**Hand-over note: visit to an equipment rental firm**

They want a self-propelled pallet wrapping robot. A user brings it to a standing load, ties on the film and starts it; the machine then drives round the load and wraps it. Their customers hire for a few weeks at peak season and have no room for a fixed wrapper. Users change weekly and get ten minutes of instruction. Units get rammed, dragged and left with flat batteries.

- **Volume and money:** 250 a year. They will pay about €12,000, so our direct cost must stay below €6,000.
- **Loads:** pallets of 1,200 x 800 and 1,200 x 1,000 mm, 145 mm high, up to 1.9 m with goods. The film must tie the goods to the pallet. No floor marks, and no teaching for each load.
- **Film:** machine rolls 500 mm wide on a 76 mm core, up to 250 mm across and 20 kg. At least 200% stretch, with no more than 100 N of pull on the load.
- **Output:** ten loads an hour. The 24 V supply must last 4 hours at a mean draw of 400 W and recharge overnight from 100 to 240 V.
- **People:** they walk about nearby. It must stop on touch before it presses anyone, and meet EN 415-6. A dead unit must be pushable.
- **Access:** goods doors 1.5 m wide and 2.9 m high; 450 kg at most on the tail lift. For delivery it must fit a van's load space 3.0 m long and 1.8 m high. Some dismantling with hand tools is fine.
- **Site:** level concrete, dry and dusty. One fitter must be able to repair it with hand tools.

We have the usual machine builder's shop for cutting, machining, welding, coating and assembly, and suppliers for castings, forgings, mouldings, formed sheet, profiles, printed parts, springs, gears and electronics.

---

## What sets the sizes

Film 500 mm wide must reach from the pallet's deck to above 1.9 m, so the carriage needs at least 1.35 m of travel; it gets 1.6 m between its limit switches, which leaves room to wrap over the load's top edge. At the top, 100 N of film pull acts 1.94 m above the floor and tries to tip the machine. These two facts size the column, wheelbase and ballast. Untrained users and the €6,000 limit settle most other choices.

| Question | Chosen | Rejected, and why |
|---|---|---|
| Following the load | Sprung feeler wheel that turns the front wheels | Scanner with powered steering: another motor, sensor and software to pay for |
| Traction | One 400 W transaxle with differential | Two wheel motors: two drivers and brakes, for a force that one motor covers |
| Stretching | Motor-driven rollers | Brake on the roll: about 200 N of stretching force would reach the load, against 100 N allowed |
| Height | One-piece column with a hinge | Telescopic column: a second guide and lift stage, though 2.56 m passes the doors |
| Energy | Two sealed lead-acid batteries, 12 V 100 Ah | Lithium: dearer, and much of the weight saved would return as ballast |

## Following a pallet without a steering motor

Twin 200 mm front wheels hang under a kingpin. An arm carries a 320 mm foam wheel on the robot's right, 306 mm ahead of the kingpin. A spring turns the steering toward the pallet. With the wheels straight it is stretched 120 mm: 120 x 4.4 N/mm = 528 N, and 528 N x 64 mm = 34 N m. On the pallet that is 34 / 0.306 = 111 N. An eye bolt reduces it for light loads.

The arm is 40 x 40 x 3 mm tube. At a 160 N knock, 160 N x 640 mm / 5,100 mm³ = 20 MPa.

A damper slows the spring if the user lets go. One switch counts the corners; another stops the robot when the feeler loses the load. For hand driving, a tiller on the same steering head folds down. About 41 N at its end balances the spring.

## Keeping the front wheels down

The film's pull takes 100 x 1.94 / 0.585 = 332 N off the front wheels. They carry an estimated 680 N, of which 480 N comes from two steel ballast blocks of about 27 kg each on the nose. Without the blocks the nose would lift. With the starting ramp of 0.5 m/s² about 145 N remains, an estimate to be tested.

## What each drive must do

| Axis | Needed | Available |
|---|---|---|
| Traction, 300 mm wheels | Rolling 68 N (345 kg, coefficient 0.02) + film 100 N = 168 N; 340 N when starting | 36 N m / 0.15 m = 240 N rated, 600 N peak |
| Lift | 46 kg carriage + 20 kg roll = 650 N | 22 N m / 26.5 mm = 830 N rated |
| Film stretch | Fast roller 200 N x 35 mm = 7 N m, less 2.1 N m returned by the slow roller = 4.9 N m, before friction | 7 N m rated, 14 N m peak |

The lift motor drives an 08B chain inside the column. The chain breaks at 17.8 kN, 27 times the load. There is no separate fall arrester yet. The trolley's rollers stand 340 mm apart. With all 66 kg taken at the roll's axis, 216.5 mm behind the chain that holds it, each pair carries 650 x 216.5 / 340 = 414 N. Sideways, the film bends the column with 100 N x 1.38 m = 138 N m at the hinge. Its closed front chamber alone sees about 2 MPa, before holes.

Both stretch rollers are 70 mm across and geared 75:22, which gives 3.41 to 1, or 241% stretch. A sprung dancer roller sets the motor's speed. The motor's gearbox is 10:1; at 7:1 it would give 5 N m, with only 2% in hand before friction. At 300 rpm it still feeds 66 m/min of film, against 35 m/min of travel. The user lays film behind the rollers with the door open, and shutting the door presses it into its path.

## Stopping on touch

A contact strip runs round a sliding hoop. The controller limits travel to 35 m/min (0.583 m/s), and no password lifts this. From there, 60 ms of delay costs 35 mm. Braking at an assumed 3.1 m/s² costs 0.583² / 6.2 = 55 mm. The total of 90 mm fits the hoop's 150 mm stroke. It also fits the 120 mm from the strip back to the tiller's lugs, which stand above the hoop. At 45 m/min the total would be 136 mm, and the lugs would still reach an obstacle in the last 16 mm. A fixed rubber edge would need the 90 mm as soft foam. Under the carriage hangs a plate with three switches, which stops the lift.

## Pieces and how they are made

At 250 a year, flat plate and sawn stock need no tooling. Dies are paid for only where they replace much machining or fitting.

| Pieces | Material | Process | What it asks of the shape |
|---|---|---|---|
| Chassis floor, deck, walls, cheeks, column rest | S235, 12, 4 and 8 mm | Laser, bend, weld, powder coat | Flat outlines, one bend radius |
| Steering head, feeler arm, tiller | S235 tube | Saw, drill, bend, weld | Constant sections |
| Kingpin, front axle | S355 | Turn, weld in | Round steps; flats milled |
| Column | 6063-T6 | Extrude, saw, drill | Tracks and screw ports in one section |
| Carriage plates | 6061-T6, 12 mm | Laser, bore, anodise | Bearing seats bored |
| Hood, carriage cover | ABS | Vacuum form | 3° draft, one wall |
| Column head, two parts | ABS | Injection mould | 3 mm wall, 1° draft |
| Stretch gears | Acetal wheel, C45 pinions | Turn, hob; pinions hardened | Plain discs |
| Emergency stop guard | PA12 | Print | No tool |

Drives, wheels, bearings, chain, batteries, charger, drivers and sensors are bought.

## Power and cables

At their rated capacity the batteries give 2 x 12 V x 100 Ah x 0.7 = 1,680 Wh, or 4.2 h at 400 W. The 10 A charger returns 70 Ah in about 7 h, plus the final taper. Stop button, bumper, door, brake release and carriage plate share one safety relay, which drops the contactor and closes both brakes.

The lift's leads enter the column in a loop above its hinge, so folding only slackens them. Carriage power and signals climb a duct and a drag chain to one keyed plug.

## Assembly, folding and repair

The weldments are coated first. The chassis then takes ballast, transaxle, controls, steering, bumper and batteries. The column is built lying flat and pinned between its cheeks. Hood, tiller and carriage follow.

For the van, hood and tiller come off, four lock screws come out, and two people fold the column forward about one bolt. It then stands about 1.0 m high and 2.5 m long. The column lies level on a rubber-padded rest welded to the deck; without the rest it would sink another 33 mm, onto the damper's screw. Batteries, drives and rollers are held by screws, nuts or circlips.

## Check against the brief

| Target | Verdict |
|---|---|
| Cost under €6,000 | Not costed. Feeler steering, single transaxle, lead-acid batteries and formed covers serve it; the head's moulding tools work against it |
| 1.9 m loads | Met: the film's upper edge reaches 2.18 m |
| Film ties goods to pallet | To be tested. The edge comes down to 78 mm, 67 mm below the pallet's top; 29 to 41 mm is expected after the film narrows |
| Both pallet sizes, no teaching | To be tested; estimated corner clearance 69 mm at the 1,200 x 800 pallet |
| Film roll 250 mm across, 20 kg | Weight met: 650 N against 830 N. Width not shown: the spindle stands 127 mm from the carriage cover, and a full roll needs 125 mm; either the tolerances of cover and roll fit in 2 mm, which must be worked out, or the spindle moves outward. The cover's left screw sits 53 mm ahead of the spindle; at 15 mm a full roll would rub on its head by about 1 mm |
| 200% stretch | Ratio met: 241%. The motor has 30% of its rated torque in hand before friction: 4.9 N m against 7 N m. Its heating is to be tested |
| At most 100 N on the load | To be tested; the dancer should float from 20 to 150 N, so the controller caps the setting at 80 N, which leaves 20 N for swings |
| Ten loads an hour | To be tested. 15 turns of 9.4 m at 35 m/min take 4.0 min, leaving 2 min for tying |
| 24 V, 4 h at 400 W | Not shown with new batteries: 4.2 h is 5% over, but 100 Ah is normally a 20-hour rating, and a faster draw gets less; the maker's 4-hour figure is needed. Missed once they have lost 5% of their capacity, and batteries left flat age sooner |
| Overnight charge, 100 to 240 V | Met after 4 hours' work: about 7 h plus the taper; a fully flat pair takes over 10 h |
| Stops before pressing anyone | To be tested at the hoop and the tiller's lugs at 35 m/min, and at the plate under the carriage. Missed at the feeler wheel, which runs ahead of the hoop on the right and has no touch switch; at the film roll, which when full reaches 86 mm outside the hoop on the left and 65 mm beyond the carriage's plate; and in reverse, where no switch senses touch |
| EN 415-6 | To be assessed |
| Rammed and dragged | Not shown: only a 160 N knock on the feeler arm is worked out; arm, hoop and column must follow |
| Ten minutes' instruction | To be tried with new users |
| Pushable when dead | To be tested: a latching lever frees the brake and rolling takes 68 N, but the drag of motor and 32:1 gearbox comes on top and must be measured |
| Doors | Met: 1.29 m at worst with a full roll; 2.56 m high |
| 450 kg | Estimates run from 327 to 371 kg; to be weighed |
| Van | Met: 2.5 x 1.0 m folded; the column lies on its rest and must be strapped down |
| Dust | Sealed bearings at kingpin, track rollers and chain idler; the bearings of front wheels, feeler wheel, stretch rollers and guide rollers still need seals specified; to be tested |
| One fitter, hand tools | Partly met: screwed and clipped parts come off with hand tools, but a battery weighs 31 kg and folding takes two |

Known weak spots: there is no scanner, so the robot reacts only to touch, at the front hoop and under the carriage. With the carriage up it would tip backward at an estimated 9.5°, but the floor plate's tail, 285 mm behind the rear axle and 25 mm up, lands first, at about 5° (25 / 285 = 0.088). At corners the lightly loaded front wheels need a friction of about 0.35, or 0.46 at the highest feeler setting; if dusty concrete gives less, ballast or feeler spring must change. The three motor drivers' signal plugs can be exchanged, so each drive is jogged once before the first wrap.

## No touch switch at feeler wheel, roll and rear

None of these changes is in the model yet, and all of them hold up its release. The feeler wheel, the full roll's side and underside, and the rear must stop on touch before they press anyone; whether the 69 mm of corner clearance leaves room for this at the feeler wheel must still be checked. A wider plate under the roll is not enough: its steel edge would stand 86 mm outside the hoop at ankle height, with no switch of its own. A catch must hold the trolley if the chain parts; what trips it, what it grips in the column and how far the carriage drops must be worked out and tried.

The batteries need more capacity in hand, in units that one fitter can lift. A larger number of smaller ones needs a new bay, hatch and wiring, and the load on the front wheels must then be worked out again. So must the charger, to refill a flat set overnight. A prop or winch is also needed, so that one fitter can fold the column.

design.py (build123d, millimetres) builds the pieces and their assembly, and ends with product, the parts list, where each made piece names the folder of its shop programs. Its other words: bodies: what moves as one, the first standing still; joins: how the copies of a body hold; joints: a tree, each at 0 in the pose drawn; stops: copies that meet at the end of a range; loops: pins that close a linkage; couples: gears, screws, belts and cables; rolls: how it runs on the floor; springs: their two ends; cables: drawn only; order: each copy with the way it comes from, and how far; show: about six seconds of the product at work; along: threaded on before the wire is fixed; bends: pressed aside as the other moves; carries: the load of its use; yearly: how many are made in a year; spec: the ratings, loads, sizes and flows of such a product; drives: what moves each axis; tools: tool points with their payload. Part 1 of 6:

FILE: design.py
"""Self-propelled pallet wrapping robot. The nose points to -y, its left is +x; the origin is on the floor under the rear axle."""
import functools
import math

from build123d import *


X, Y, Z = Vector(1, 0, 0), Vector(0, 1, 0), Vector(0, 0, 1)
SIDES = (1, -1)
UP = (Align.CENTER, Align.CENTER, Align.MIN)
DOWN = (Align.CENTER, Align.CENTER, Align.MAX)
PITCH = {3: 0.5, 4: 0.7, 5: 0.8, 6: 1, 8: 1.25, 10: 1.5, 12: 1.75}
CLEAR = {3: 3.4, 4: 4.5, 5: 5.5, 6: 6.6, 8: 9, 10: 11, 12: 13}
SENSOR_D, SENSOR_L = 12, 45  # M12 x 1 barrel sensors
FLAT_SWITCH, FLAT_SCREW, FLAT_SUNK = (32, 20, 8), 11, 3.2  # flat inductive switches, on two sunk M3 screws
LEAD_D, LEAD_CLIP_T, LEAD_CLIP_SCREW = 3, 1.2, 9.5  # their leads, in nylon P-clips
BUFFER_D, BUFFER_H = 25, 30
SHOULDER_SCREWS = {8: (6, 11, 13, 5.5, 4), 10: (8, 13, 16, 7, 5), 16: (12, 18, 24, 11, 8)}  # ISO 7379: thread, its length, head, its height, key
CLINCH_HOLE, CLINCH_SHANK, CLINCH_H = 8.7, 0.9, 4  # M6 self-clinching nuts in thin sheet
BUTTON_HOLE, GASKET_T, GASKET_FREE = 22.5, 2, 2.5  # seat of 22 mm panel devices to IEC 60947-5-1

# Chassis
FLOOR_Z, PLATE_T, WALL_T, WALL_R, TUB_TOP = 25, 12, 4, 5, 298
FLOOR_TOP, DECK_TOP = FLOOR_Z + PLATE_T, TUB_TOP + PLATE_T
TUB_FRONT, TUB_STEP, TUB_REAR, TUB_X, WELL_X = -410, -160, 170, 318, 270
TAIL_X, TAIL_Y = 80, 285  # floor under the mast
DECK_NOSE = [(300, -450), (245, -555), (160, -640), (60, -680)]
HATCH_X, HATCH_Y = 190, -408  # the batteries' way in
DECK_CABLE, DECK_CABLE_D = (0, -530), 20
AXLE_Z, REAR_D, REAR_W, REAR_X, RIM_D, SPOKES = 150, 300, 70, 315, 250, 6
AXLE_SLOT, HALF_SHAFT_D, HUB_X, HUB_L = 56, 20, 285, 45
SEAT_X, SEAT_W, SEAT_L, SEAT_H, SEAT_BOLT_Y, PAD_T = 215, 30, 110, 80, 38, 12
TRACTION_MOTOR = (55, 225)  # y, z of its axis
BATTERY, BATTERY_X, BATTERY_Y, TERMINAL_Y = (172, 330, 215), 93, -238, 135
BATTERY_BAR, BATTERY_STOP = (300, 40, 6), (300, 10, 25)
BALLAST = [(20, -440), (245, -440), (275, -480), (240, -553), (157, -636), (95, -661), (95, -565), (55, -525), (20, -525)]  # on the nose deck, against mast and film
BALLAST_T, BALLAST_HOLES = 100, [(45, -470), (190, -550)]
INLET, INLET_CUT, INLET_SCREW = (170, 165), (28, 20), 20  # IEC 60320 C14 in the rear wall
EARTH_X, EARTH_NUT = 225, 4.7  # the chassis' own earth stud, on bare metal
ISOLATOR, ISOLATOR_D, ISOLATOR_L, ISOLATOR_SCREW, ISOLATOR_STUD = (-205, 220), 40, 52, 28, 11  # battery isolator in the rear wall
BRAKE_D, BRAKE_L, ENCODER_L, RELEASE_AT, RELEASE_SWING, RELEASE_ROD = 102, 41, 14, (150, 116), 20, 80  # the brake's release lever reaches out through the rear wall
RELEASE_YOKE, BRAKE_SWITCH, BRAKE_SWITCH_AT, BRAKE_PLUNGER = 16, (16, 28, 10), (18, 6), 2  # the transaxle's interlock, which the yoke presses while the brake is on

# Hood
HOOD_Z, TRAY_Z, HOOD_WALL, DRAFT = 320, 580, 3, 3
HOOD_RIBS = [  # lower edge x, y; belt line z; shoulder x, y, z; tray rim x, y, z; tray floor x, y
    (0, -692, 498, 0, -480, 570, 0, -340, 596, 0, -290),
    (105, -682, 492, 68, -474, 570, 55, -338, 596, 45, -289),
    (195, -648, 492, 130, -452, 571, 110, -328, 597, 90, -284),
    (268, -566, 502, 185, -400, 577, 155, -298, 601, 124, -264),
    (314, -430, 503, 222, -305, 594, 178, -245, 609, 140, -222),
    (344, -230, 516, 240, -160, 621, 188, -145, 628, 145, -140),
    (357, -30, 517, 246, -20, 645, 192, -40, 648, 145, -60),
    (358, 100, 514, 242, 58, 653, 190, 18, 654, 138, -28),
    (335, 158, 514, 224, 90, 653, 178, 38, 654, 126, -16),
    (265, 172, 535, 190, 95, 652, 156, 43, 652, 108, -12),
    (175, 148, 580, 142, 86, 646, 120, 40, 646, 82, -13),
    (90, 114, 600, 76, 78, 640, 64, 35, 640, 44, -15),
    (0, 110, 600, 0, 76, 637, 0, 34, 637, 0, -16)]
HOOD_BLENDS = (12, 14, 12, 12)  # at belt line, shoulder, tray rim and tray floor
HOOD_SCREW_RIBS, STOP_RIB, STOP_RISE = (4.5, 9.5), 5.5, 0.72  # places along the ribs, and up the shoulder's slope
CLIP_W, CLIP_T, CLIP_FOOT, CLIP_H, CLIP_HOLE_Z, CLIP_HOLE_X = 24, 3, 40, 52, 40, 28  # brackets of hood and cover
PANEL, PANEL_Y, BUTTON_X, BUTTON_Y = (170, 125, 16), -115, 55, -225  # touch panel, key, reset and start button
GUARD_D, GUARD_FOOT, GUARD_H, GUARD_T = 108, 76, 42, 3

# Controls
SHELF_T, SHELF_X, SHELF_FRONT, SHELF_REAR, SHELF_NOTCH = 4, 268, -68, 160, (95, 108)
SHELF_LUG, SHELF_SCREW_Y, SHELF_HOLE = (25, 25, 30), (-55, 105), 9  # the wide holes take up what welding leaves
SHELF_GROMMETS, GROMMET_D = [(-150, 85), (40, 85)], 30
BOARD, BOARD_AT, BOARD_HOLES, STANDOFF_H = (160, 100, 1.6), (-160, -8), (150, 90), 10
PLUG_H, BOARD_PLUGS = 7, {  # middle of each header on the board
    "supply": (-52, -42), "panel": (-20, -42), "tiller": (8, -42), "relay": (32, -42), "traction": (52, -42),
    "lift": (52, 42), "stretch": (33, 42), "encoder": (14, 42), "mast": (-12, 42), "carriage": (-44, 42)}
MODULES = {  # middle on the control plate; width, length, height
    "traction": ((-35, -2), (84, 104, 42)), "lift": ((50, -2), (62, 84, 32)), "stretch": ((122, -2), (62, 84, 32)),
    "contactor": ((190, -18), (48, 54, 72)), "relay": ((238, 20), (23, 96, 92)), "fuse": ((190, 72), (30, 56, 26)), "small fuses": ((138, 88), (62, 44, 30))}
CHARGER_AT, CHARGER = (240, -255), (84, 150, 58)
EAR, EAR_T = 12, 3  # mounting ears of the bought modules

# Steering, in its own frame: the kingpin is the z axis
KINGPIN_Y, STEER_POSE, STEER_LOCK = -620, -22, 60
HEAD_W, HEAD_H, HEAD_WALL, HEAD_R, HEAD_Z, HEAD_REAR, HEAD_FRONT, NOSE_T = 120, 140, 5, 10, 70, 70, -177, 8
HEAD_TOP, NOSE_Y = HEAD_Z + HEAD_H, HEAD_FRONT - NOSE_T
FRONT_D, FRONT_HUB, FRONT_HUB_X, TRAIL, FRONT_AXLE_D = 200, 58, 72, 35, 25
KINGPIN_D, KINGPIN_FOOT, KINGPIN_FLATS, KINGPIN_PLAY, UPPER_FLOAT = 30, 40, 20, 0.03, 0.5  # both inner rings slide on, and the upper outer ring floats
HOUSING_D, HOUSING_Z, HOUSING_TOP, HOUSING_SPIGOT, HOUSING_PCD = 110, 300, 390, 68, 92
LEVER_Z, LEVER_T, LEVER_R, LEVER_W, LEVER_ANGLE, LEVER_PLAY, STUD_ANGLE = 395, 12, 70, 32, 120, 0.5, 30  # the dog hangs at the lever's angle, the spring's stud stands further round
STOP_D, STOP_R, STUD_D, DOG_Z, HOOK_NECK = 30, 76, 16, 370, 8
CORNER_ANGLE, CORNER_GAP = 26, 2  # the edge of the lever's fan is over the corner switch's middle at this much right steer, and trips it at 24
POST_W, SPRING_POST, SPRING_AIM, SPRING_Z = 25, (240, -370), 214, 442
EYE_BOLT, EYE_D, EYE_T, EYE_OUT = (10, 120), 20, 12, 42  # DIN 444; let out by 50, it takes the spring slack at right lock
STEERING_SPRING = dict(wire=5.5, outer=50, active_coils=24, free_length=215)  # 22 to 34 N m along a pallet, and no more in the hand
DAMPER_ROD, DAMPER_TUBE, DAMPER_STROKE, DAMPER_L, DAMPER_EYE, DAMPER_END, DAMPER_Z = 8, 18, 200, 485, (16, 10), 20, 478  # over the spring, on its stud and its post
ARM_BUFFER_D, ARM_BUFFER_H, ARM_BUFFER_SQUEEZE, ARM_BUFFER_AT = 40, 40, 16, 140  # catches the feeler arm before the lever meets its stop
BUFFER_POST_T, BUFFER_POST_W, LOST_SWITCH_X, LOST_SWITCH_GAP = PLATE_T, 35, -22, 4  # this switch sees the arm from 46 degrees to the right, when the feeler has lost the load
ARM_W, ARM_WALL, ARM_Y, ARM_ANGLE, ARM_L, ARM_BACK, ARM_CRANK, ARM_RISE, ARM_SLOPE, BEND_R = 40, 3, -110, 17, 670, 12, 330, 50, 20, 120
BOSS_W, BOSS_Z, BOSS_H, KNOB_Z, HANDLE_D, HANDLE_L = 50, 210, 90, 238, 30, 100
FEELER_D, FEELER_W, FEELER_Z, FEELER_HUB, FEELER_TRAVEL, FEELER_AXLE_D, FEELER_PLAY = 320, 90, 110, 80, 50, 20, 0.1
TILLER_Y, TILLER_Z, TILLER_W, TILLER_D, TILLER_WALL, TILLER_KNEE, TILLER_LEAN, TILLER_TOP, TILLER_SWING = -230, 140, 60, 30, 2.5, 580, 48, 480, 70
SLEEVE_D, SLEEVE_L, TILLER_PIN_D, TILLER_TAIL, LUG_T, LUG_W, LUG_GAP = 22, 66, 16, 38, 8, 50, 68.6
REST_Z, REST_H, REST_PAD, TILLER_SWITCH_X, TILLER_SWITCH_Z, TILLER_SWITCH_GAP = 197, 16, 15, 18, 176, 6  # rest and switch of the raised tiller
TILLER_SCREW_Z = (180, 225, 270)
TILLER_CABLE_Z, DRIVE_BUTTONS, DRIVE_BUTTON_D = 190, (45, 80), 16  # the lead leaves the tiller's right side just over its pivot
HEAD_SOCKET, HEAD_SOCKET_D, HEAD_PLUG, HEAD_GLAND_X, HEAD_GLAND_Y, SLACK_R = (-140, 180), 16, (21.5, 29), 14, 48, 58  # M12 socket and angled plug; the leads go on through two glands, in a slack turn round the kingpin
GRIP_D, GRIP_WALL, GRIP_R, GRIP_START, GRIP_STUB, GRIP_ANGLE, GRIP_SIDE = 20, 2, 40, 250, 35, 68, 150
PEG_D, PEG_L, PEG_X, PEG_Y, TILLER_PEG_Z, PEG_NECK, NECK_DEEP = 12, 100, 77, -32, 222, 5, 2.5
TILLER_SPRING = dict(wire=3.8, outer=30, active_coils=36, free_length=178)  # wire SH to EN 10270-1

# Bumper
HOOP_R, HOOP_T, HOOP_Y, HOOP_END, HOOP_Z, HOOP_H, HOOP_TAIL_H, HOOP_RISE_END = 330, 8, -660, -330, 20, 62, 105, -420
BUMPER_TRAVEL, GUIDE_Z, GUIDE_X, GUIDE_D, GUIDE_L, TAIL_SCREW_Y = 150, 72, 280, 16, 200, -360  # all the stroke that the steering head leaves
STRIP_T, STRIP_H, STRIP_Z, STRIP_LEAD_Y, GLAND_X, GLAND_D = 5, 20, 42, -600, 235, 12  # contact strip round the hoop
ANGLE_T, ANGLE_H, ANGLE_LEG, ANGLE_REACH, ANGLE_SCREWS = 4, 32, 54, 60, (24, 43)
BUMPER_SPRING = dict(wire=1.5, outer=22, active_coils=20, free_length=240)

# Mast
MAST_X, MAST_FRONT, MAST_REAR, MAST_Z, MAST_TOP, MAST_WALL, MAST_R = 60, 120, 305, 130, 2260, 5, 8
MAST_Y = (MAST_FRONT + MAST_REAR) / 2
GROOVE_W, GROOVE_DEEP, SIDE_GROOVES, FRONT_GROOVE = 8, 2, (136, 204, 262), 38
WEB_Y, SLOT_X, LIP_T, RIB_X, PORT_X, PORT_Y, PORT_D, PORT_SLIT, BOSS_WALL = 213, 28, 6, 34, 46, (134, 180), 19, 3, 9  # inside of the section
TRACK_REAR, TRACK_PLAY = MAST_REAR - LIP_T, 1.5  # room for the scatter of extruding and coating; the overhang of the carriage takes it up
CHEEK_T, CHEEK_X, CHEEK_FRONT, CHEEK_REAR, HINGE_Y, HINGE_Z, LOCK_Y, FOOT_H = 8, 61.5, 125, 280, 157, 560, (215, 260), 40
FOOT_Z = MAST_Z - FOOT_H
SHIM_W, SHIM_T = 30, CHEEK_X - MAST_X  # between mast and cheeks, picked to fill the gap
MAST_REST_Y, MAST_REST_W, MAST_REST_GATE, MAST_PAD_H = -418, 100, (50, 80), 8  # between hatch and ballast
MAST_REST_H = HINGE_Z - HINGE_Y + MAST_FRONT - MAST_PAD_H - DECK_TOP  # the folded mast lies level on the pad
HINGE_HOLE, HEAD_CABLE, HEAD_CABLE_D = 12.5, (-18, 140), 24
MAST_CABLE_Z, MAST_CABLE_D, MAST_LOOP_X = 680, 20, -125  # the lift's leads loop into the mast's right side over the hinge, so that folding only slackens them
DUCT, DUCT_WALL, DUCT_Z, DUCT_TOP, DUCT_SCREWS, DUCT_GRIPS = (30, 60), 2, 700, 1515, (60, 410, 760), [(-14, -4.8), (-14, 4.8)]
DRAG_X, DRAG_D, DRAG_Z, DRAG_END, DRAG_OUT, DRAG_SCREWS = -82, 18, (1460, 520), (24, 30, 32), 20, (12, 30)  # drag chain from duct to carriage
CHAIN_PITCH, CHAIN_W, CHAIN_H, CHAIN_INNER, CHAIN_ROLLER, LINKS, TEETH = 12.7, 17, 11.8, 7.75, 8.5, 334, 13  # 08B-1 to ISO 606
CHAIN_R = CHAIN_PITCH / 2 / math.sin(math.pi / TEETH)
CHAIN_X, CHAIN_Y, DRIVE_Z, CHAIN_SPAN = -10, 238.5, 2315, (LINKS - TEETH) * CHAIN_PITCH / 2
IDLER_Z = DRIVE_Z - CHAIN_SPAN
FORK, FORK_SLOT, FORK_BELOW, FORK_WEB, FORK_R, FORK_PIN, PIN_GRIP = (25, 40, 117), 18.4, 100, 22, 7, 12, 0.03  # it slides on the web, with 41 of take-up
BRACKET_T, BRACKET_R, BRACKET_H, GEARBOX_PCD, GEARBOX_SPIGOT, WORM_OFFSET = 6, 10, 98, 65, 40, 30
GEARBOX_Y = WEB_Y - BRACKET_T
STOP_BAR, STOP_SHIM, HEAD_SCREW_Z = (108, 30, 25), 1, 2242.5  # a shim ring at each end is picked to fill the chamber
NECK_Z, NECK_FLARE, NECK_TOP, NECK_L, HEAD_T, HEAD_DRAFT = 2222, 2400, 2472, 212, 3, 1
CAP_W, CAP_L, CAP_Z, CAP_TOP, CAP_CHEEK_Z, CAP_CHEEK_Y, CAP_R = 164, 240, 2445, 2560, 2390, (-85, 20), 16
VENTS, VENT_PITCH, VENT_W, VENT_Z, VENT_H = 3, 30, 11, 2507, 66
CAP_SCREW_Y, CAP_SCREW_Z, BEACON_Y, BEACON_Z, BEACON_SCREWS = (-75, 75), 2459, -45, 2390, (95, 130)
RIVET_NUT_HOLE, RIVET_NUT_HEAD = 6, 1  # M4
LIMITER_D, LIMITER_L, LIMITER_FLANGE = 9, 6, 1  # steel collars that take the squeeze of screws in plastic
COLLAR_PLAY, COLLAR_LEAD, COLLAR_HOLE = 1, 1.5, 10  # room for the scatter of mast, coat and moulding; rubber washers take it up

# Trolley
LIFT, TROLLEY_W, TROLLEY_Y, TROLLEY_D, TROLLEY_L = 1600, 50, 262, 60, 440
LIFT_DOWN, FOOT_BUFFER_H = 20, 10  # travel below the parked carriage, which lays the film round the pallet's deck
TROLLEY_Z, TROLLEY_REAR = MAST_Z + FOOT_BUFFER_H + LIFT_DOWN, TROLLEY_Y + TROLLEY_D
TRACK_ROLLER_D, TRACK_ROLLER_W, TRACK_ROLLER_GAP = 40, 16, 11
TRACK_Y = TRACK_REAR - TRACK_ROLLER_D / 2
TRACK_ROLLERS = [(TRACK_Y - TRACK_PLAY, 210), (TRACK_Y, 550)]  # the lower pair bears on the ribs, the upper on the lips
PAD_D, PAD_SEAT, PAD_Z, HANGER_X, HANGER_Z = 20, 10, (175, 585), 13, (300, 460)
PAD_PLAY, PAD_SHIM = 0.5, 1  # the shim rings are picked to leave this play in each mast
ANCHOR_X, ANCHOR_W, ANCHOR_T, ANCHOR_Z, ANCHOR_BLOCK, ANCHOR_PINS, CHAIN_PIN = -8, 28, 6, (490, 525), (30, 65, 20), (131, 134), 4.45  # pins are counted from the driving sprocket
LIMITS, FLAG, FLAG_LEADS, FLAG_SCREW, SUNK_HEAD = [(42, 505), (-42, 590)], (20, 40, 6), (5, 10), 10, 11.2  # the lower switch meets its flag 5 before the buffer, at a creep, and the upper one 10

# Film carriage, parked just over the bottom of its travel
BASE_Z, TOP_Z, BEAM_X, BEAM_W, BEAM_T, BEAM_SCREWS = 60, 660, -15, 190, 20, (-62, 0, 62)
BASE_TOP, GEAR_DECK = BASE_Z + PLATE_T, TOP_Z + PLATE_T
FRAME_H, BEAM_Y, BEAM_REAR, BEAM_RIGHT = TOP_Z - BASE_TOP, TROLLEY_REAR + BEAM_T / 2, TROLLEY_REAR + BEAM_T, BEAM_X - BEAM_W / 2
FRAME_RIGHT, FRAME_REAR, FRAME_R = -168, 565, 20
ROLL_AT, ROLL_D, ROLL_H, ROLL_Z, CORE_D, CORE_WALL = (296, 455), 195, 500, 93, 76, 7  # machine film on a 76 mm core
SPINDLE_D, PLUG_FLANGE, PLUG_T, PLUG_L, DRAG_WASHER_D, DRAG_WASHER_T = 25, 90, 5, 40, 70, 4
COVER_AT, COVER, COVER_Z, COVER_R, COVER_EDGE, COVER_WALL = (16, 452), (306, 216, 226), 674, 45, 12, 2.5
COVER_SLOT, COVER_SLOT_RISE = (85, 11), 120
COVER_CLIP_Y = {1: 402, -1: 440}  # the left screw stands clear of a full film roll
MODULE, BIG_TEETH, SMALL_TEETH, GEAR_W, GEAR_Z, GEAR_BORE, BACKLASH, GEAR_HUB, HUB_GRIP = 2, 75, 22, 20, 682, 14, 0.2, 40, 0.08
SLOW_AT, FAST_AT = Vector(68, 428), Vector(-50, 480)  # the motor's pinion drives both, so they turn the same way
ROLLER_D, ROLLER_TUBE, ROLLER_WALL, ROLLER_Z, ROLLER_L, SLEEVE_INSET = 70, 60, 3, 81, 560, 5
JOURNAL_PLUG, JOURNAL_COLLAR, JOURNAL_FLANGE = 20, 22, (58, 3)  # the flange seats on the faced tube
WAVE_WASHER, WAVE_GAP = (29, 34.6, 0.4), 1.7  # 3.8 high when free; it presses each floating upper bearing toward the lower one
SPACER_H, MOTOR_PLATE_T, SPACERS, MOTOR_PCD, MOTOR_SPIGOT = 42, 6, [(-88, 470), (-8, 380), (10, 505)], 56, 40
SPACER_D, PILOT_D, PILOT_PLAY = 18, 13, 0.04  # spigots in bored holes set the centres of the gears
MOTOR_PLATE = [(-106, 460), (-20, 364), (6, 368), (26, 522), (-100, 486)]
# The film leaves the roll on the mast's side, is laid behind both stretch rollers, and goes round the dancer's roller to the load.
# Shutting the door presses it into a W with the entry and middle rollers. All rollers take it from 7 below its edge to 23 above.
IDLER_D, IDLER_WALL, IDLER_Z0, IDLER_L, ROD_D = 32, 3, 86, 530, 12
DANCER_AT, DANCER_R, DANCER_REST, DANCER_SWING, DANCER_T, DANCER_Z, DANCER_TUBE = (-150, 354), 65, 48, 25, 6, (77, 625), (20, 2)
DANCER_SLOT_R, DANCER_PIN_R, DANCER_ANCHOR, DANCER_SPRING_Z, VANE_R, VANE_RISE = 26, 47, (-28, 385), 645, 84, 6
DANCER_SPRING = dict(wire=3, outer=20, active_coils=21, free_length=94)  # floats from 20 to 150 N of film pull
SOCKET_X, SOCKET_Z, SOCKET_D, PHOTOCELL_Z, PHOTOCELL_SCREW = -90, 632, 25, 595, 12  # the plug passes outside the head sleeve's screws
TOP_LEAD, TOP_LEAD_D, BASE_LEAD, BASE_LEAD_D = (-84, 365), 24, (-62, 354), 14  # grommets in the two plates
SKID_T, SKID_DROP, SKID_SCREWS = 2, 20, [(-110, 345), (-110, 540), (330, 455)]
SKID_SWITCHES = [(-105, 385), (-85, 515), (250, 470)]  # one near each guide: however the plate tilts, it comes up to one of them

# Carriage door, about its post
DOOR_AT, FRAME_POST_D, DOOR_TUBE, DOOR_SWING = (-140, 545), 25, (35, 2), 90
DOOR_T, DOOR_PATH = 2, [(25, 0), (195, 0), (278, -83), (278, -135)]
DOOR_ARM_T, DOOR_ARM_W, DOOR_Z, DOOR_HUB, DOOR_TAIL, DOOR_BUSH_WALL, DOOR_WASHER_T = 6, 28, (76.5, 649), 50, (34, 195), 1.5, 3
DOOR_ROLLERS = [(295, -35), (182, -40)]  # radius and angle of the entry and the middle roller
DOOR_LATCH, DOOR_SWITCH, DOOR_STOP_D = (275, -15), (155, -10), 8
LATCH_D, LATCH_THREAD, LATCH_PIN, LATCH_TRAVEL = 16, 26, 8, 8  # index plunger M16 x 1.5
BEARINGS = {"6206": (30, 62, 16), "6004": (20, 42, 12), "6003": (17, 35, 10), "6001": (12, 28, 8)}
SEAT_GRIP = 0.02  # of a pressed outer ring in its N7 seat
CIRCLIPS = {20: (1.2, 19, 1.3), 12: (1, 11.5, 1.1)}  # DIN 471: thickness, groove, its width
CIRCLIP_RINGS = {20: (2.6, 4, 4, 3.6, 2), 12: (1.8, 3.3, 3.4, 3.3, 1.7)}  # back, lug, its width, gap, hole


def sin(angle):
    return math.sin(math.radians(angle))


def cos(angle):
    return math.cos(math.radians(angle))


def polar(r, angle, about=(0, 0)):
    return about[0] + r * cos(angle), about[1] + r * sin(angle)


def aim(at, way, across=None):
    """The place at that point whose z axis points that way."""
    return Location(Plane(at, x_dir=across, z_dir=way))


STEER = Location((0, KINGPIN_Y, 0), (0, 0, STEER_POSE))
ARM = STEER * Location((0, ARM_Y, 0), (0, 0, 90 + ARM_ANGLE))  # y runs out along the feeler arm
FEELER = ARM * Pos(0, ARM_L, 0)
TILLER = STEER * Pos(0, TILLER_Y, TILLER_Z)
TILLER_TIP = Location((0, TILLER_TOP * sin(TILLER_LEAN), TILLER_KNEE - TILLER_Z + TILLER_TOP * cos(TILLER_LEAN)), (-TILLER_LEAN, 0, 0))
TILLER_STOP_Y = NOSE_Y - PEG_D / 2
TILLER_STOP_Z = TILLER_Z + ((TILLER_D + PEG_D) / 2 - (TILLER_STOP_Y - TILLER_Y) * cos(TILLER_SWING)) / sin(TILLER_SWING)  # the tail of the lowered tiller meets this bar
LOCKED_ARM = Location((0, KINGPIN_Y, 0), (0, 0, -STEER_LOCK)) * Location((0, ARM_Y, 0), (0, 0, 90 + ARM_ANGLE))  # x points to the chassis
LEVER = STEER * Location((0, 0, LEVER_Z), (0, 0, LEVER_ANGLE))
STOP_ANGLE = STEER_LOCK + math.degrees(math.acos((LEVER_R ** 2 + STOP_R ** 2 - ((STUD_D + STOP_D) / 2) ** 2) / (2 * LEVER_R * STOP_R)))
STEERING_STOPS = [Location((0, KINGPIN_Y, TUB_TOP), (0, 0, LEVER_ANGLE + s * STOP_ANGLE)) * Pos(STOP_R, 0, 0) for s in SIDES]
STUD = LEVER * Pos(*polar(LEVER_R, STUD_ANGLE), 0)
POST = Location((*SPRING_POST, TUB_TOP), (0, 0, SPRING_AIM))  # x points to the spring
HOUSING_SCREWS = [polar(HOUSING_PCD / 2, 45 + 90 * k) for k in range(4)]
PORTS = [(s * PORT_X, y) for s in SIDES for y in PORT_Y]
GEARBOX_SCREWS = [polar(GEARBOX_PCD / 2, 45 + 90 * k) for k in range(4)]
MOTOR_SCREWS = [polar(MOTOR_PCD / 2, 45 + 90 * k) for k in range(4)]
SLOW_MESH, FAST_MESH, ROLLER_SPAN = MODULE * (BIG_TEETH + SMALL_TEETH) / 2, MODULE * SMALL_TEETH, SLOW_AT - FAST_AT
MESH_ANGLE = math.degrees(math.acos((ROLLER_SPAN.length ** 2 + FAST_MESH ** 2 - SLOW_MESH ** 2) / (2 * ROLLER_SPAN.length * FAST_MESH)))
MOTOR_AT = FAST_AT + ROLLER_SPAN.normalized().rotate(Axis.Z, -MESH_ANGLE) * FAST_MESH
DANCER_STOP = polar(DANCER_SLOT_R, DANCER_REST + DANCER_SWING / 2, DANCER_AT)
DANCER_ROLLER, DANCER_PIN, TENSION_SENSOR = (polar(r, DANCER_REST, DANCER_AT) for r in (DANCER_R, DANCER_PIN_R, VANE_R))
IDLERS = [polar(*roller, DOOR_AT) for roller in DOOR_ROLLERS]
LATCH_AT, DOOR_SWITCH_AT = (tuple(Vector(DOOR_AT) + at)[:2] for at in (DOOR_LATCH, DOOR_SWITCH))
DOOR_STOPS = [  # shut, the tip of the middle roller's finger meets the first; open, the arm's tail meets the second
    polar((DOOR_ARM_W + DOOR_STOP_D) / 2, DOOR_ROLLERS[1][1] - 90, IDLERS[1]),
    polar(1.5 * DOOR_STOP_D, DOOR_TAIL[1] + DOOR_SWING + 90, polar(DOOR_TAIL[0], DOOR_TAIL[1] + DOOR_SWING, DOOR_AT))]
FLAGS = [(x, z + rise + s * (lead - FLAG[1] / 2)) for (x, z), rise, lead, s in zip(LIMITS, (-LIFT_DOWN, LIFT), FLAG_LEADS, SIDES)]
FLAG_SCREWS = [(x, z + s * FLAG_SCREW) for x, z in FLAGS for s in SIDES]


def half_section(*points):
    """The half section (radius, height) of a piece that is round about z."""
    with BuildSketch(Plane.XZ) as half:
        Polygon(*points, align=None)
    return half.sketch


def folded(points, thickness, radius, plane=Plane.XY):
    """The edge view of a bent sheet, from the corners of its middle line and its inside radius."""
    with BuildSketch(plane) as edge:
        with BuildLine():
            FilletPolyline(*points, radius=radius + thickness / 2)
        trace(line_width=thickness)
    return edge.sketch


def mirrored(points):
    return [*points, *((-x, y) for x, y in reversed(points))]


def bore(spots, way, d, depth):
    """Cuts a round hole from each spot."""
    with Locations(*(aim(at, way) for at in spots)):
        Cylinder(d / 2, depth, align=UP, mode=Mode.SUBTRACT)


def through(spots, d):
    """Cuts holes through a flat piece that lies on z = 0."""
    bore([(*tuple(at)[:2], -1) for at in spots], Z, d, 120)


def blind(spots, way, d, depth):
    """Cuts a drilled hole that ends in the drill's point."""
    bore(spots, way, d, depth)
    with Locations(*(aim(Vector(at) + way * depth, way) for at in spots)):
        Cone(d / 2, 0, 0.3 * d, align=UP, mode=Mode.SUBTRACT)


def tapped(spots, way, d, depth):
    """Cuts a blind thread, with its core hole three pitches deeper."""
    bore(spots, way, d, depth)
    blind(spots, way, round(d - PITCH[d] + 0.01, 1), depth + 3 * PITCH[d])


def groove(z, shaft):
    """Cuts the groove whose lower flank is at z, for that shaft's circlip."""
    _, floor, width = CIRCLIPS[shaft]
    revolve(half_section((floor / 2, z), (shaft, z), (shaft, z + width), (floor / 2, z + width)), Axis.Z, mode=Mode.SUBTRACT)


def keyseat(at, length, width, deep):
    """Cuts a DIN 6885 keyseat along z into the +x side of a shaft; at is its middle on the shaft's skin."""
    extrude(Plane(Vector(at) - X * deep, x_dir=Z, z_dir=X) * slot(length, width), width, mode=Mode.SUBTRACT)


def slot(length, width):
    with BuildSketch() as outline:
        SlotOverall(length, width)
    return outline.sketch


def link(a, b, width):
    """Adds a bar with round ends between two points of a sketch."""
    way = Vector(b) - Vector(a)
    with Locations(Vector(a) + way / 2):
        SlotCenterToCenter(way.length, width, rotation=math.degrees(math.atan2(way.Y, way.X)))


# ---------------------------------------------------------------- hood

def ring(points):
    """A closed smooth line through points that run from the nose round the left side to the tail, and their mirror image."""
    both = [*points, *(Vector(-p.X, p.Y, p.Z) for p in points[-2:0:-1])]
    return Edge.make_spline(both, periodic=True, parameters=list(range(len(both) + 1)))


@functools.cache
def hood_rows():
    """Rows of points round the hood from its lower edge to the tray's floor, two to a rib, each with its outward normal."""
    spots = [k / 2 for k in range(2 * len(HOOD_RIBS) - 1)]

    def along(points):
        curve = ring([Vector(p) for p in points]).geom_adaptor()
        return [Vector(curve.Value(s)) for s in spots]

    def tangents(row):
        curve = ring(row).geom_adaptor()
        return [Vector(curve.DN(k, 1)).normalized() for k in range(len(row))]

    edge = along([(r[0], r[1], HOOD_Z) for r in HOOD_RIBS])
    belt = [p + Z.cross(t) * (p.Z - HOOD_Z) * sin(DRAFT) / cos(DRAFT) for p, t in zip(along([r[:3] for r in HOOD_RIBS]), tangents(edge))]
    middle = [Vector(0, PANEL_Y, TRAY_Z)] * len(spots)
    lines = [edge, belt, along([r[3:6] for r in HOOD_RIBS]), along([r[6:9] for r in HOOD_RIBS]), along([(*r[9:], TRAY_Z) for r in HOOD_RIBS]), middle]
    rows = [(edge, [b - a for a, b in zip(edge, belt)])]
    for before, crease, after, blend in zip(lines, lines[1:], lines[2:], HOOD_BLENDS):
        come = [(c - b).normalized() for b, c in zip(before, crease)]
        go = [(a - c).normalized() for c, a in zip(crease, after)]
        rows += [([c - u * blend for c, u in zip(crease, come)], come),
                 ([c + (v - u) * blend / 4 for c, u, v in zip(crease, come, go)], [u + v for u, v in zip(come, go)]),
                 ([c + v * blend for c, v in zip(crease, go)], go)]
    return [(row, [t.cross(u).normalized() for t, u in zip(tangents(row), ups)]) for row, ups in rows]


@functools.cache
def hood_body(inset=0.0, below=0.0):
    """The hood as a solid: lofted band, slope, shoulder and tray wall with a blend at each crease."""
    rows = [[p - n * inset for p, n in zip(*row)] for row in hood_rows()]
    rows[0] = [p + (p - q) * ((p.Z - HOOD_Z + below) / (q.Z - p.Z)) for p, q in zip(rows[0], rows[1])]
    wires = [Wire([ring(row)]) for row in rows]
    faces = [Face(wires[0]), Face(wires[-1])]
    for k in range(0, len(wires) - 1, 3):
        faces += [*Shell.make_loft(wires[k:k + 2], True).faces(), *Shell.make_loft(wires[k + 1:k + 4]).faces()]
    return Solid(Shell(faces)).fix()


def hood_spot(rib, row, part, side=1):
    """Point and normal on the hood's outside, that part of the way from a row to the next."""
    (p, n), (q, m) = ((points[round(2 * rib)], normals[round(2 * rib)]) for points, normals in hood_rows()[row:row + 2])
    at, out = p + (q - p) * part, (n + (m - n) * part).normalized()
    return Vector(side * at.X, at.Y, at.Z), Vector(side * out.X, out.Y, out.Z)


def hood_screws():
    """Where the four screws pass through the hood's band."""
    height = DECK_TOP + CLIP_HOLE_Z + (HOOD_WALL + GASKET_T) * sin(DRAFT) - HOOD_Z
    return [hood_spot(rib, 0, height / (hood_spot(rib, 0, 1)[0].Z - HOOD_Z), s) for rib in HOOD_SCREW_RIBS for s in SIDES]


def clip_place(at, out, wall):
    """The place of the bracket behind a cover's screw."""
    tab = at - out * (wall + GASKET_T)
    return aim(tab - Z * CLIP_HOLE_Z, Z, Vector(out.X, out.Y, 0))


def clip_foot(place):
    return (place * Pos(-CLIP_HOLE_X, 0, 0)).position


HOOD_SCREWS = hood_screws()
HOOD_CLIPS = [clip_place(at, out, HOOD_WALL) for at, out in HOOD_SCREWS]
STOP_AT, STOP_OUT = hood_spot(STOP_RIB, 3, STOP_RISE)
TRAY_HOLES = [(0, PANEL_Y, TRAY_Z), (BUTTON_X, BUTTON_Y, TRAY_Z), (-BUTTON_X, BUTTON_Y, TRAY_Z), (0, BUTTON_Y, TRAY_Z)]
COVER_SCREWS = []
for side in SIDES:
    cover_rise = GEAR_DECK + CLIP_HOLE_Z + (COVER_WALL + GASKET_T) * sin(DRAFT) - COVER_Z
    COVER_SCREWS.append((Vector(COVER_AT[0] + side * (COVER[0] / 2 - cover_rise * sin(DRAFT) / cos(DRAFT)), COVER_CLIP_Y[side], COVER_Z + cover_rise), Vector(side * cos(DRAFT), 0, sin(DRAFT))))
COVER_CLIPS = [clip_place(at, out, COVER_WALL) for at, out in COVER_SCREWS]
COVER_SLOT_AT = Vector(COVER[0] / 2 - COVER_SLOT_RISE * sin(DRAFT) / cos(DRAFT), 0, COVER_SLOT_RISE)


def make_hood():
    with BuildPart() as hood:
        add(hood_body())
        add(hood_body(HOOD_WALL, 5), mode=Mode.SUBTRACT)
        for at, out in HOOD_SCREWS:
            bore([at + out * 5], -out, 7, 15)
        bore([STOP_AT + STOP_OUT * 5], -STOP_OUT, BUTTON_HOLE, 15)
        bore([Vector(at) + Z * 5 for at in TRAY_HOLES], -Z, BUTTON_HOLE, 15)
    return hood.part


def make_cover_bracket():
    lean = sin(DRAFT) / cos(DRAFT)
    tab = [((CLIP_HOLE_Z - z) * lean - CLIP_T / 2 / cos(DRAFT), z) for z in (CLIP_T / 2, CLIP_H)]
    with BuildPart() as bracket:
        extrude(folded([(-CLIP_FOOT, CLIP_T / 2), *tab], CLIP_T, CLIP_T, Plane.XZ), CLIP_W / 2, both=True)
        bore([(-CLIP_HOLE_X, 0, 0)], Z, CLEAR[6], CLIP_T)
        bore([(0, 0, CLIP_HOLE_Z)], -Vector(cos(DRAFT), 0, sin(DRAFT)), CLINCH_HOLE, 2 * CLIP_T)
    return bracket.part


def make_stop_guard():
    with BuildPart() as guard:
        revolve(half_section((BUTTON_HOLE / 2, 0), (GUARD_FOOT / 2, 0), (GUARD_D / 2, 0.4 * GUARD_H), (GUARD_D / 2 - 4, GUARD_H), (GUARD_D / 2 - 4 - GUARD_T, GUARD_H),
                             (GUARD_D / 2 - GUARD_T, 0.4 * GUARD_H + 1.2), (GUARD_FOOT / 2 - 1.2, GUARD_T), (BUTTON_HOLE / 2, GUARD_T)), Axis.Z)
        fillet([e for e in guard.edges().filter_by(GeomType.CIRCLE) if e.radius > GUARD_FOOT / 2 - 2 and e.center().Z < GUARD_H / 2], 8)
        fillet(guard.edges().group_by(Axis.Z)[-1], 1)
    return guard.part


# ---------------------------------------------------------------- chassis

def ear_spots(at, size):
    """The two screws of a bought module."""
    return [(at[0], at[1] + s * (size[1] + EAR) / 2) for s in SIDES]


BALLAST_BOLTS = [(s * x, y) for s in SIDES for x, y in BALLAST_HOLES]
MODULE_SCREWS = [spot for at, size in MODULES.values() for spot in ear_spots(at, size)]
SHELF_SCREWS = [(s * (WELL_X - WALL_T - SHELF_LUG[0] / 2), y) for s in SIDES for y in SHELF_SCREW_Y]
BOARD_SCREWS = [(BOARD_AT[0] + s * BOARD_HOLES[0] / 2, BOARD_AT[1] + k * BOARD_HOLES[1] / 2) for s in SIDES for k in SIDES]


def make_floor_plate():
    with BuildPart() as floor:
        with BuildSketch() as outline:
            Polygon(*mirrored([(TUB_X, TUB_FRONT), (TUB_X, TUB_STEP), (WELL_X, TUB_STEP), (WELL_X, TUB_REAR), (TAIL_X, TUB_REAR), (TAIL_X, TAIL_Y)]), align=None)
            fillet(outline.vertices(), WALL_R + WALL_T)
        extrude(amount=PLATE_T)
        through([(0, BATTERY_Y)], 8)  # M8 for the batteries' tie rod
        through([(CHAIN_X, CHAIN_Y)], 30)  # the chain's jack screw comes out through here; a ring spanner turns it from the rear
    return floor.part


def make_front_wall():
    x, front, step = TUB_X - WALL_T / 2, TUB_FRONT + WALL_T / 2, TUB_STEP - WALL_T / 2
    z = GUIDE_Z - FLOOR_TOP
    with BuildPart() as wall:
        extrude(folded(mirrored([(WELL_X, step), (x, step), (x, front)]), WALL_T, WALL_R), TUB_TOP - FLOOR_TOP, dir=Z)
        for s in SIDES:
            bore([(s * GUIDE_X, TUB_FRONT, z)], Y, 12, WALL_T)  # M12: the bumper's guides
            bore([(s * TUB_X, TAIL_SCREW_Y, z)], -X * s, 8, WALL_T)  # M8
        bore([(GLAND_X, TUB_FRONT, z)], Y, GLAND_D, WALL_T)  # M12 x 1.5
    return wall.part


def side_wall(s):
    x, rear = s * (WELL_X - WALL_T / 2), TUB_REAR - WALL_T / 2
    with BuildPart() as wall:
        extrude(folded([(x, TUB_STEP - WALL_T), (x, rear), (s * (CHEEK_X + CHEEK_T), rear)], WALL_T, WALL_R), TUB_TOP - FLOOR_TOP, dir=Z)
        with BuildSketch(Plane.YZ.offset(x)):
            with Locations((0, TUB_TOP - FLOOR_TOP)):
                SlotCenterToCenter(2 * (TUB_TOP - AXLE_Z), AXLE_SLOT, rotation=90)  # the axle drops in here
        extrude(amount=WALL_T, both=True, mode=Mode.SUBTRACT)
    return wall.part


def make_right_wall():
    x, z = ISOLATOR[0], ISOLATOR[1] - FLOOR_TOP
    with BuildPart() as wall:
        add(side_wall(-1))
        bore([(x, TUB_REAR, z)], -Y, ISOLATOR_D + 1, WALL_T)
        bore([(x, TUB_REAR, z + s * ISOLATOR_SCREW) for s in SIDES], -Y, 5, WALL_T)  # M5
    return wall.part


def make_left_wall():
    x, z = INLET[0], INLET[1] - FLOOR_TOP
    throw = (TUB_REAR - RELEASE_AT[1]) * sin(RELEASE_SWING) / cos(RELEASE_SWING) + 4 / cos(RELEASE_SWING) + 4.1
    with BuildPart() as wall:
        add(side_wall(1))
        with BuildSketch(Plane.XZ.offset(-TUB_REAR)):
            with Locations((x, z)):
                RectangleRounded(*INLET_CUT, 2)
            with Locations((RELEASE_AT[0] + 4.05 - throw / 2, TRACTION_MOTOR[1] - FLOOR_TOP)):
                SlotOverall(throw, 9)  # its ends stop the release lever's M8 rod
        extrude(amount=WALL_T, mode=Mode.SUBTRACT)
        bore([(x + s * INLET_SCREW, TUB_REAR, z) for s in SIDES], -Y, 3, WALL_T)  # M3
        bore([(EARTH_X, TUB_REAR, z)], -Y, CLEAR[5], WALL_T)
    return wall.part


def make_deck():
    with BuildPart() as deck:
        with BuildSketch() as outline:
            Polygon(*mirrored([*reversed(DECK_NOSE), (TUB_X, TUB_FRONT), (TUB_X, TUB_STEP), (HATCH_X, TUB_STEP), (HATCH_X, HATCH_Y)]), align=None)
            fillet(outline.vertices(), WALL_R + WALL_T)
            with Locations(SPRING_POST):
                Rectangle(POST_W + 0.2, POST_W + 0.2, rotation=SPRING_AIM, mode=Mode.SUBTRACT)
        extrude(amount=PLATE_T)
        through([(0, KINGPIN_Y)], HOUSING_SPIGOT + 0.4)
        through([(x, y + KINGPIN_Y) for x, y in HOUSING_SCREWS], CLEAR[8])
        through([stop.position for stop in STEERING_STOPS], STOP_D + 0.3)
        through([DECK_CABLE], DECK_CABLE_D)
        through(BALLAST_BOLTS, 10)  # M10
        through([clip_foot(place) for place in HOOD_CLIPS[:2]], 6)  # M6
        through(ear_spots(CHARGER_AT, CHARGER), 4)  # M4
    return deck.part


def make_mast_cheek():
    """Flat, with the robot's y along x and its z along y."""
    with BuildPart() as cheek:
        with BuildSketch() as outline:
            Polygon((CHEEK_FRONT, FLOOR_TOP), (CHEEK_REAR, FLOOR_TOP), (CHEEK_REAR, TUB_TOP), (2 * HINGE_Y - CHEEK_FRONT, HINGE_Z + 30), (CHEEK_FRONT, HINGE_Z + 30), align=None)
            fillet([v for v in outline.vertices() if v.Y > FLOOR_TOP + 1], 20)
        extrude(amount=CHEEK_T)
        through([(HINGE_Y, HINGE_Z)], CLEAR[12])
        through([(y, FOOT_Z + FOOT_H / 2) for y in LOCK_Y], 12)
    return cheek.part


def make_axle_seat():
    with BuildPart() as seat:
        Box(SEAT_W, SEAT_L, SEAT_H, align=UP)
        tapped([(0, s * SEAT_BOLT_Y, SEAT_H) for s in SIDES], -Z, 10, 22)
    return seat.part


def make_ballast():
    with BuildPart() as ballast:
        with BuildSketch() as outline:
            Polygon(*reversed(BALLAST), align=None)
            fillet(outline.vertices(), 12)
        extrude(amount=BALLAST_T)
        through(BALLAST_HOLES, CLEAR[10])
    return ballast.part


def make_battery_stop():
    with BuildPart() as bar:
        Box(*BATTERY_STOP, align=UP)
    return bar.part


def make_battery_bar():
    with BuildPart() as bar:
        with BuildSketch():
            RectangleRounded(*BATTERY_BAR[:2], 8)
        extrude(amount=BATTERY_BAR[2])
        through([(0, 0)], CLEAR[8])
    return bar.part


def make_plate_lug():
    with BuildPart() as lug:
        Box(*SHELF_LUG, align=DOWN)
        tapped([(0, 0, 0)], -Z, 6, 15)
    return lug.part


def make_control_plate():
    with BuildPart() as plate:
        with BuildSketch():
            with Locations((0, (SHELF_FRONT + SHELF_REAR) / 2)):
                RectangleRounded(2 * SHELF_X, SHELF_REAR - SHELF_FRONT, 5)
            with Locations((0, SHELF_REAR)):
                RectangleRounded(2 * SHELF_NOTCH[0], 2 * (SHELF_REAR - SHELF_NOTCH[1]), 10, mode=Mode.SUBTRACT)  # round the mast
        extrude(amount=-SHELF_T)
        for spots, d in ((SHELF_GROMMETS, GROMMET_D), (SHELF_SCREWS, SHELF_HOLE), (MODULE_SCREWS, 4), (BOARD_SCREWS, 3), ([clip_foot(place) for place in HOOD_CLIPS[2:]], CLINCH_HOLE)):
            bore([(*tuple(at)[:2], 0) for at in spots], -Z, d, SHELF_T)
    return plate.part


def make_control_board():
    with BuildPart() as board:
        with BuildSketch():
            Rectangle(*BOARD[:2])
            with GridLocations(*BOARD_HOLES, 2, 2):
                Circle(1.6, mode=Mode.SUBTRACT)
        extrude(amount=BOARD[2])
    return board.part


# ---------------------------------------------------------------- bumper

def horseshoe(inside, thickness):
    x, tail = inside + thickness / 2, HOOP_END - HOOP_Y
    with BuildSketch() as plan:
        with BuildLine():
            Line((x, tail), (x, 0))
            ThreePointArc((x, 0), (0, -x), (-x, 0))
            Line((-x, 0), (-x, tail))
        trace(line_width=thickness)
    return plan.sketch


def make_contact_strip():
    with BuildPart() as strip:
        extrude(horseshoe(HOOP_R, STRIP_T), STRIP_H / 2, both=True)
    return strip.part

def make_bumper_hoop():
    rise, z = HOOP_RISE_END - HOOP_Y, GUIDE_Z - HOOP_Z
    with BuildPart() as hoop:
        extrude(horseshoe(HOOP_R - HOOP_T, HOOP_T), HOOP_TAIL_H, dir=Z)
        with BuildSketch(Plane.YZ):
            Polygon((-HOOP_R - 1, HOOP_H), (0, HOOP_H), (rise, HOOP_TAIL_H), (-HOOP_R - 1, HOOP_TAIL_H), align=None)
            with Locations((TAIL_SCREW_Y - HOOP_Y - BUMPER_TRAVEL / 2, z)):
                SlotOverall(10 + BUMPER_TRAVEL, 10.4)
            with Locations(*((TUB_FRONT - GUIDE_L - HOOP_Y + ANGLE_T - y, z) for y in ANGLE_SCREWS)):
                Circle(LIMITER_D / 2 + 0.2)
        extrude(amount=HOOP_R + 1, both=True, mode=Mode.SUBTRACT)
        bore([(HOOP_R, STRIP_LEAD_Y - HOOP_Y, STRIP_Z - HOOP_Z)], -X, 8, HOOP_T)
    return hoop.part


def make_bumper_bracket():
    """Its corner is the origin: one leg lies on the hoop, the other faces the front wall."""
    with BuildPart() as bracket:
        extrude(folded([(-ANGLE_T / 2, -ANGLE_LEG), (-ANGLE_T / 2, -ANGLE_T / 2), (-ANGLE_REACH, -ANGLE_T / 2)], ANGLE_T, WALL_R), ANGLE_H / 2, both=True)
        bore([(0, -y, 0) for y in ANGLE_SCREWS], -X, CLINCH_HOLE, ANGLE_T)
        bore([(GUIDE_X - HOOP_R + HOOP_T, 0, 0)], -Y, GUIDE_D + 0.5, ANGLE_T)
    return bracket.part


def coil(spring, length):
    with BuildPart() as part:
        Cylinder(spring["outer"] / 2, length, align=UP)
        Cylinder(spring["outer"] / 2 - spring["wire"], length, align=UP, mode=Mode.SUBTRACT)
    return part.part


def make_bumper_spring():
    return coil(BUMPER_SPRING, GUIDE_L - ANGLE_T)


# ---------------------------------------------------------------- steering

def spot(place, *at):
    return (place * Pos(*at)).position


def between(spring, a, b, neck_a, neck_b):
    """The ends of a tension spring whose hooks lie round pins at a and b."""
    way = (b - a).normalized()
    return a - way * (neck_a + spring["wire"]) / 2, b + way * (neck_b + spring["wire"]) / 2


def hooked(spring, ends):
    """A hook at each end, and the coils drawn as a tube"""
    wire, outer, length = spring["wire"], spring["outer"], (ends[1] - ends[0]).length
    r = (outer - wire) / 2
    with BuildPart() as part:
        with Locations((0, 0, length / 2)):
            Cylinder(outer / 2, length - 4 * r + wire)
            Cylinder(outer / 2 - wire, length, mode=Mode.SUBTRACT)
        with Locations((0, 0, 2 * r), (0, 0, length - 2 * r)):
            Box(outer - wire, wire / 2, wire / 2)
        with Locations((0, 0, r), (0, 0, length - r)):
            Torus(r, wire / 2, rotation=(90, 0, 0))
        Cylinder(outer, length, align=UP, mode=Mode.INTERSECT)
    return part.part


TILLER_PEG_Y = (TILLER_D + PEG_D) / 2
EYE = POST * aim((EYE_OUT, 0, SPRING_Z - TUB_TOP), X, Y)
STEERING_SPRING_ENDS = between(STEERING_SPRING, EYE.position, spot(STUD, 0, 0, SPRING_Z - LEVER_Z), 2 - EYE_BOLT[0], STUD_D - 2 * NECK_DEEP)  # one hook lies inside the eye
TILLER_SPRING_ENDS = between(TILLER_SPRING, spot(STEER, PEG_X, PEG_Y, HEAD_TOP + PEG_D / 2), spot(TILLER, PEG_X, TILLER_PEG_Y, TILLER_PEG_Z - TILLER_Z), *[PEG_D - 2 * NECK_DEEP] * 2)
DANCER_SPRING_ENDS = between(DANCER_SPRING, Vector(*DANCER_ANCHOR, DANCER_SPRING_Z), Vector(*DANCER_PIN, DANCER_SPRING_Z), 8, 8)


def make_steering_spring():
    return hooked(STEERING_SPRING, STEERING_SPRING_ENDS)


def make_tiller_spring():
    return hooked(TILLER_SPRING, TILLER_SPRING_ENDS)


def make_dancer_spring():
    return hooked(DANCER_SPRING, DANCER_SPRING_ENDS)


def sawn_bar(d, length):
    with BuildPart() as bar:
        Cylinder(d / 2, length, align=UP)
    return bar.part


def hook_pin(d, length, hook, neck):
    """A round post with a neck for a spring's hook."""
    with BuildPart() as pin:
        Cylinder(d / 2, length, align=UP)
        chamfer(pin.edges().filter_by(GeomType.CIRCLE), 1)
        revolve(half_section((d / 2 - NECK_DEEP, hook - neck / 2), (d, hook - neck / 2), (d, hook + neck / 2), (d / 2 - NECK_DEEP, hook + neck / 2)), Axis.Z, mode=Mode.SUBTRACT)
    return pin.part


STOP_H = LEVER_Z - CORNER_GAP - FLAT_SWITCH[2] - TUB_TOP


def make_steering_stop():
    """The lever passes over it, and the dog meets it. The right-hand stop carries the corner switch."""
    with BuildPart() as stop:
        Cylinder(STOP_D / 2, STOP_H, align=UP)
        tapped([(s * FLAT_SCREW, 0, STOP_H) for s in SIDES], -Z, 3, 9)
    return stop.part


BUFFER_SEAT, ARM_MIDDLE = ARM_W / 2 + ARM_BUFFER_H - ARM_BUFFER_SQUEEZE, HEAD_TOP + ARM_W / 2
LOST_SEAT = HEAD_TOP + ARM_W + LOST_SWITCH_GAP + FLAT_SWITCH[2]


def make_buffer_post():
    """Flat, with the robot's z along y: its leg carries the buffer, and its nose reaches over the arm with the lost load switch."""
    nose, back, foot = LOST_SWITCH_X - FLAT_SWITCH[0] / 2 - 2, BUFFER_SEAT + BUFFER_POST_W, ARM_MIDDLE - ARM_BUFFER_D / 2
    with BuildPart() as post:
        with BuildSketch() as outline:
            Polygon((nose, LOST_SEAT), (BUFFER_SEAT, LOST_SEAT), (BUFFER_SEAT, foot), (back, foot), (back, TUB_TOP), (nose, TUB_TOP), align=None)
            fillet([v for v in outline.vertices() if abs(v.X - BUFFER_SEAT) < 1 and v.Y > ARM_MIDDLE], 8)
        extrude(amount=BUFFER_POST_T)
        bore([(BUFFER_SEAT, ARM_MIDDLE, BUFFER_POST_T / 2)], X, 8, BUFFER_POST_W)  # M8
        tapped([(LOST_SWITCH_X + s * FLAT_SCREW, LOST_SEAT, BUFFER_POST_T / 2) for s in SIDES], Y, 3, 9)
    return post.part


DAMPER_SEAT = DAMPER_Z - DAMPER_EYE[1] / 2 - 0.1


def make_spring_post():
    """The spring's eye bolt passes through it, and the damper turns on top."""
    with BuildPart() as post:
        Box(POST_W, POST_W, DAMPER_SEAT - TUB_TOP, align=UP)
        bore([(-POST_W / 2, 0, SPRING_Z - TUB_TOP)], X, CLEAR[EYE_BOLT[0]], POST_W)
        tapped([(0, 0, DAMPER_SEAT - TUB_TOP)], -Z, 6, 14)
    return post.part


def make_lever_stud():
    with BuildPart() as stud:
        add(hook_pin(STUD_D, DAMPER_SEAT - LEVER_Z, SPRING_Z - LEVER_Z, HOOK_NECK))
        tapped([(0, 0, DAMPER_SEAT - LEVER_Z)], -Z, 6, 14)
    return stud.part


def make_lever_dog():
    return sawn_bar(STUD_D, LEVER_Z + LEVER_T - DOG_Z)


def make_spring_peg():
    return hook_pin(PEG_D, PEG_L, PEG_L - 12, PEG_NECK)


def make_tiller_stop():
    return sawn_bar(PEG_D, LUG_GAP)


def make_steering_lever():
    """A fan with the dog on x. Its leading edge covers the corner switch."""
    stud, edge = polar(LEVER_R, STUD_ANGLE), CORNER_ANGLE - STOP_ANGLE
    with BuildPart() as lever:
        with BuildSketch() as outline:
            with BuildLine():
                rim = CenterArc((0, 0), LEVER_R + LEVER_W / 2, edge, STUD_ANGLE - edge)
                Polyline(rim @ 1, (0, 0), rim @ 0)
            make_face()
            Circle(KINGPIN_D / 2 + 13)
            link((0, 0), stud, LEVER_W)
            fillet([v for v in outline.vertices() if abs(Vector(v).length - KINGPIN_D / 2 - 13) < 0.01 or (Vector(v) - rim @ 0).length < 0.01], 5)
        extrude(amount=LEVER_T)
        with BuildSketch():
            Circle((KINGPIN_D + LEVER_PLAY) / 2)
            Rectangle(KINGPIN_FLATS + LEVER_PLAY, 2 * KINGPIN_D, mode=Mode.INTERSECT)
        extrude(amount=LEVER_T, mode=Mode.SUBTRACT)
        through([(LEVER_R, 0), stud], STUD_D + 0.3)
    return lever.part


def make_kingpin_housing():
    """The lower bearing is pressed in and carries the nose; the upper one slides into an H7 seat."""
    _, seat, width = BEARINGS["6206"]
    face, top, r, tight = DECK_TOP - HOUSING_Z, HOUSING_TOP - HOUSING_Z, seat / 2, (seat - SEAT_GRIP) / 2
    floor = top - width - UPPER_FLOAT
    with BuildPart() as housing:
        revolve(half_section((tight + 0.5, 0), (HOUSING_SPIGOT / 2 - 1, 0), (HOUSING_SPIGOT / 2, 1), (HOUSING_SPIGOT / 2, face), (HOUSING_D / 2 - 1, face), (HOUSING_D / 2, face + 1), (HOUSING_D / 2, top - 1),
                             (HOUSING_D / 2 - 1, top), (r + 0.5, top), (r, top - 0.5), (r, floor), (r - 3.5, floor), (r - 3.5, width), (tight, width), (tight, 0.5)), Axis.Z)
        tapped([(x, y, face) for x, y in HOUSING_SCREWS], Z, 8, 22)
    return housing.part


KINGPIN_Z = HEAD_Z - 6
KINGPIN_TOP, FLATS_Z = LEVER_Z + LEVER_T - 0.5, LEVER_Z - 1  # the lever's screw clamps lever, collar, spacer and both inner rings on the shoulder


def make_kingpin():
    seat, flats, top = HOUSING_Z - KINGPIN_Z, FLATS_Z - KINGPIN_Z, KINGPIN_TOP - KINGPIN_Z
    foot, r = KINGPIN_FOOT / 2, (KINGPIN_D - KINGPIN_PLAY) / 2
    with BuildPart() as pin:
        revolve(half_section((0, 0), (foot - 1, 0), (foot, 1), (foot, seat - 1), (foot - 1, seat), (r, seat), (r, top - 1), (r - 1, top), (0, top)), Axis.Z)
        with Locations(*((s * (KINGPIN_FLATS / 2 + 5), 0, flats) for s in SIDES)):
            Box(10, KINGPIN_D, top - flats, align=UP, mode=Mode.SUBTRACT)
        tapped([(0, 0, top)], -Z, 10, 22)
    return pin.part


def make_kingpin_spacer():
    return make_washer(KINGPIN_D + 0.5, KINGPIN_FOOT, HOUSING_TOP - HOUSING_Z - 2 * BEARINGS["6206"][2])


def make_kingpin_collar():
    return make_washer(KINGPIN_D + 0.5, KINGPIN_FOOT, LEVER_Z - HOUSING_TOP)
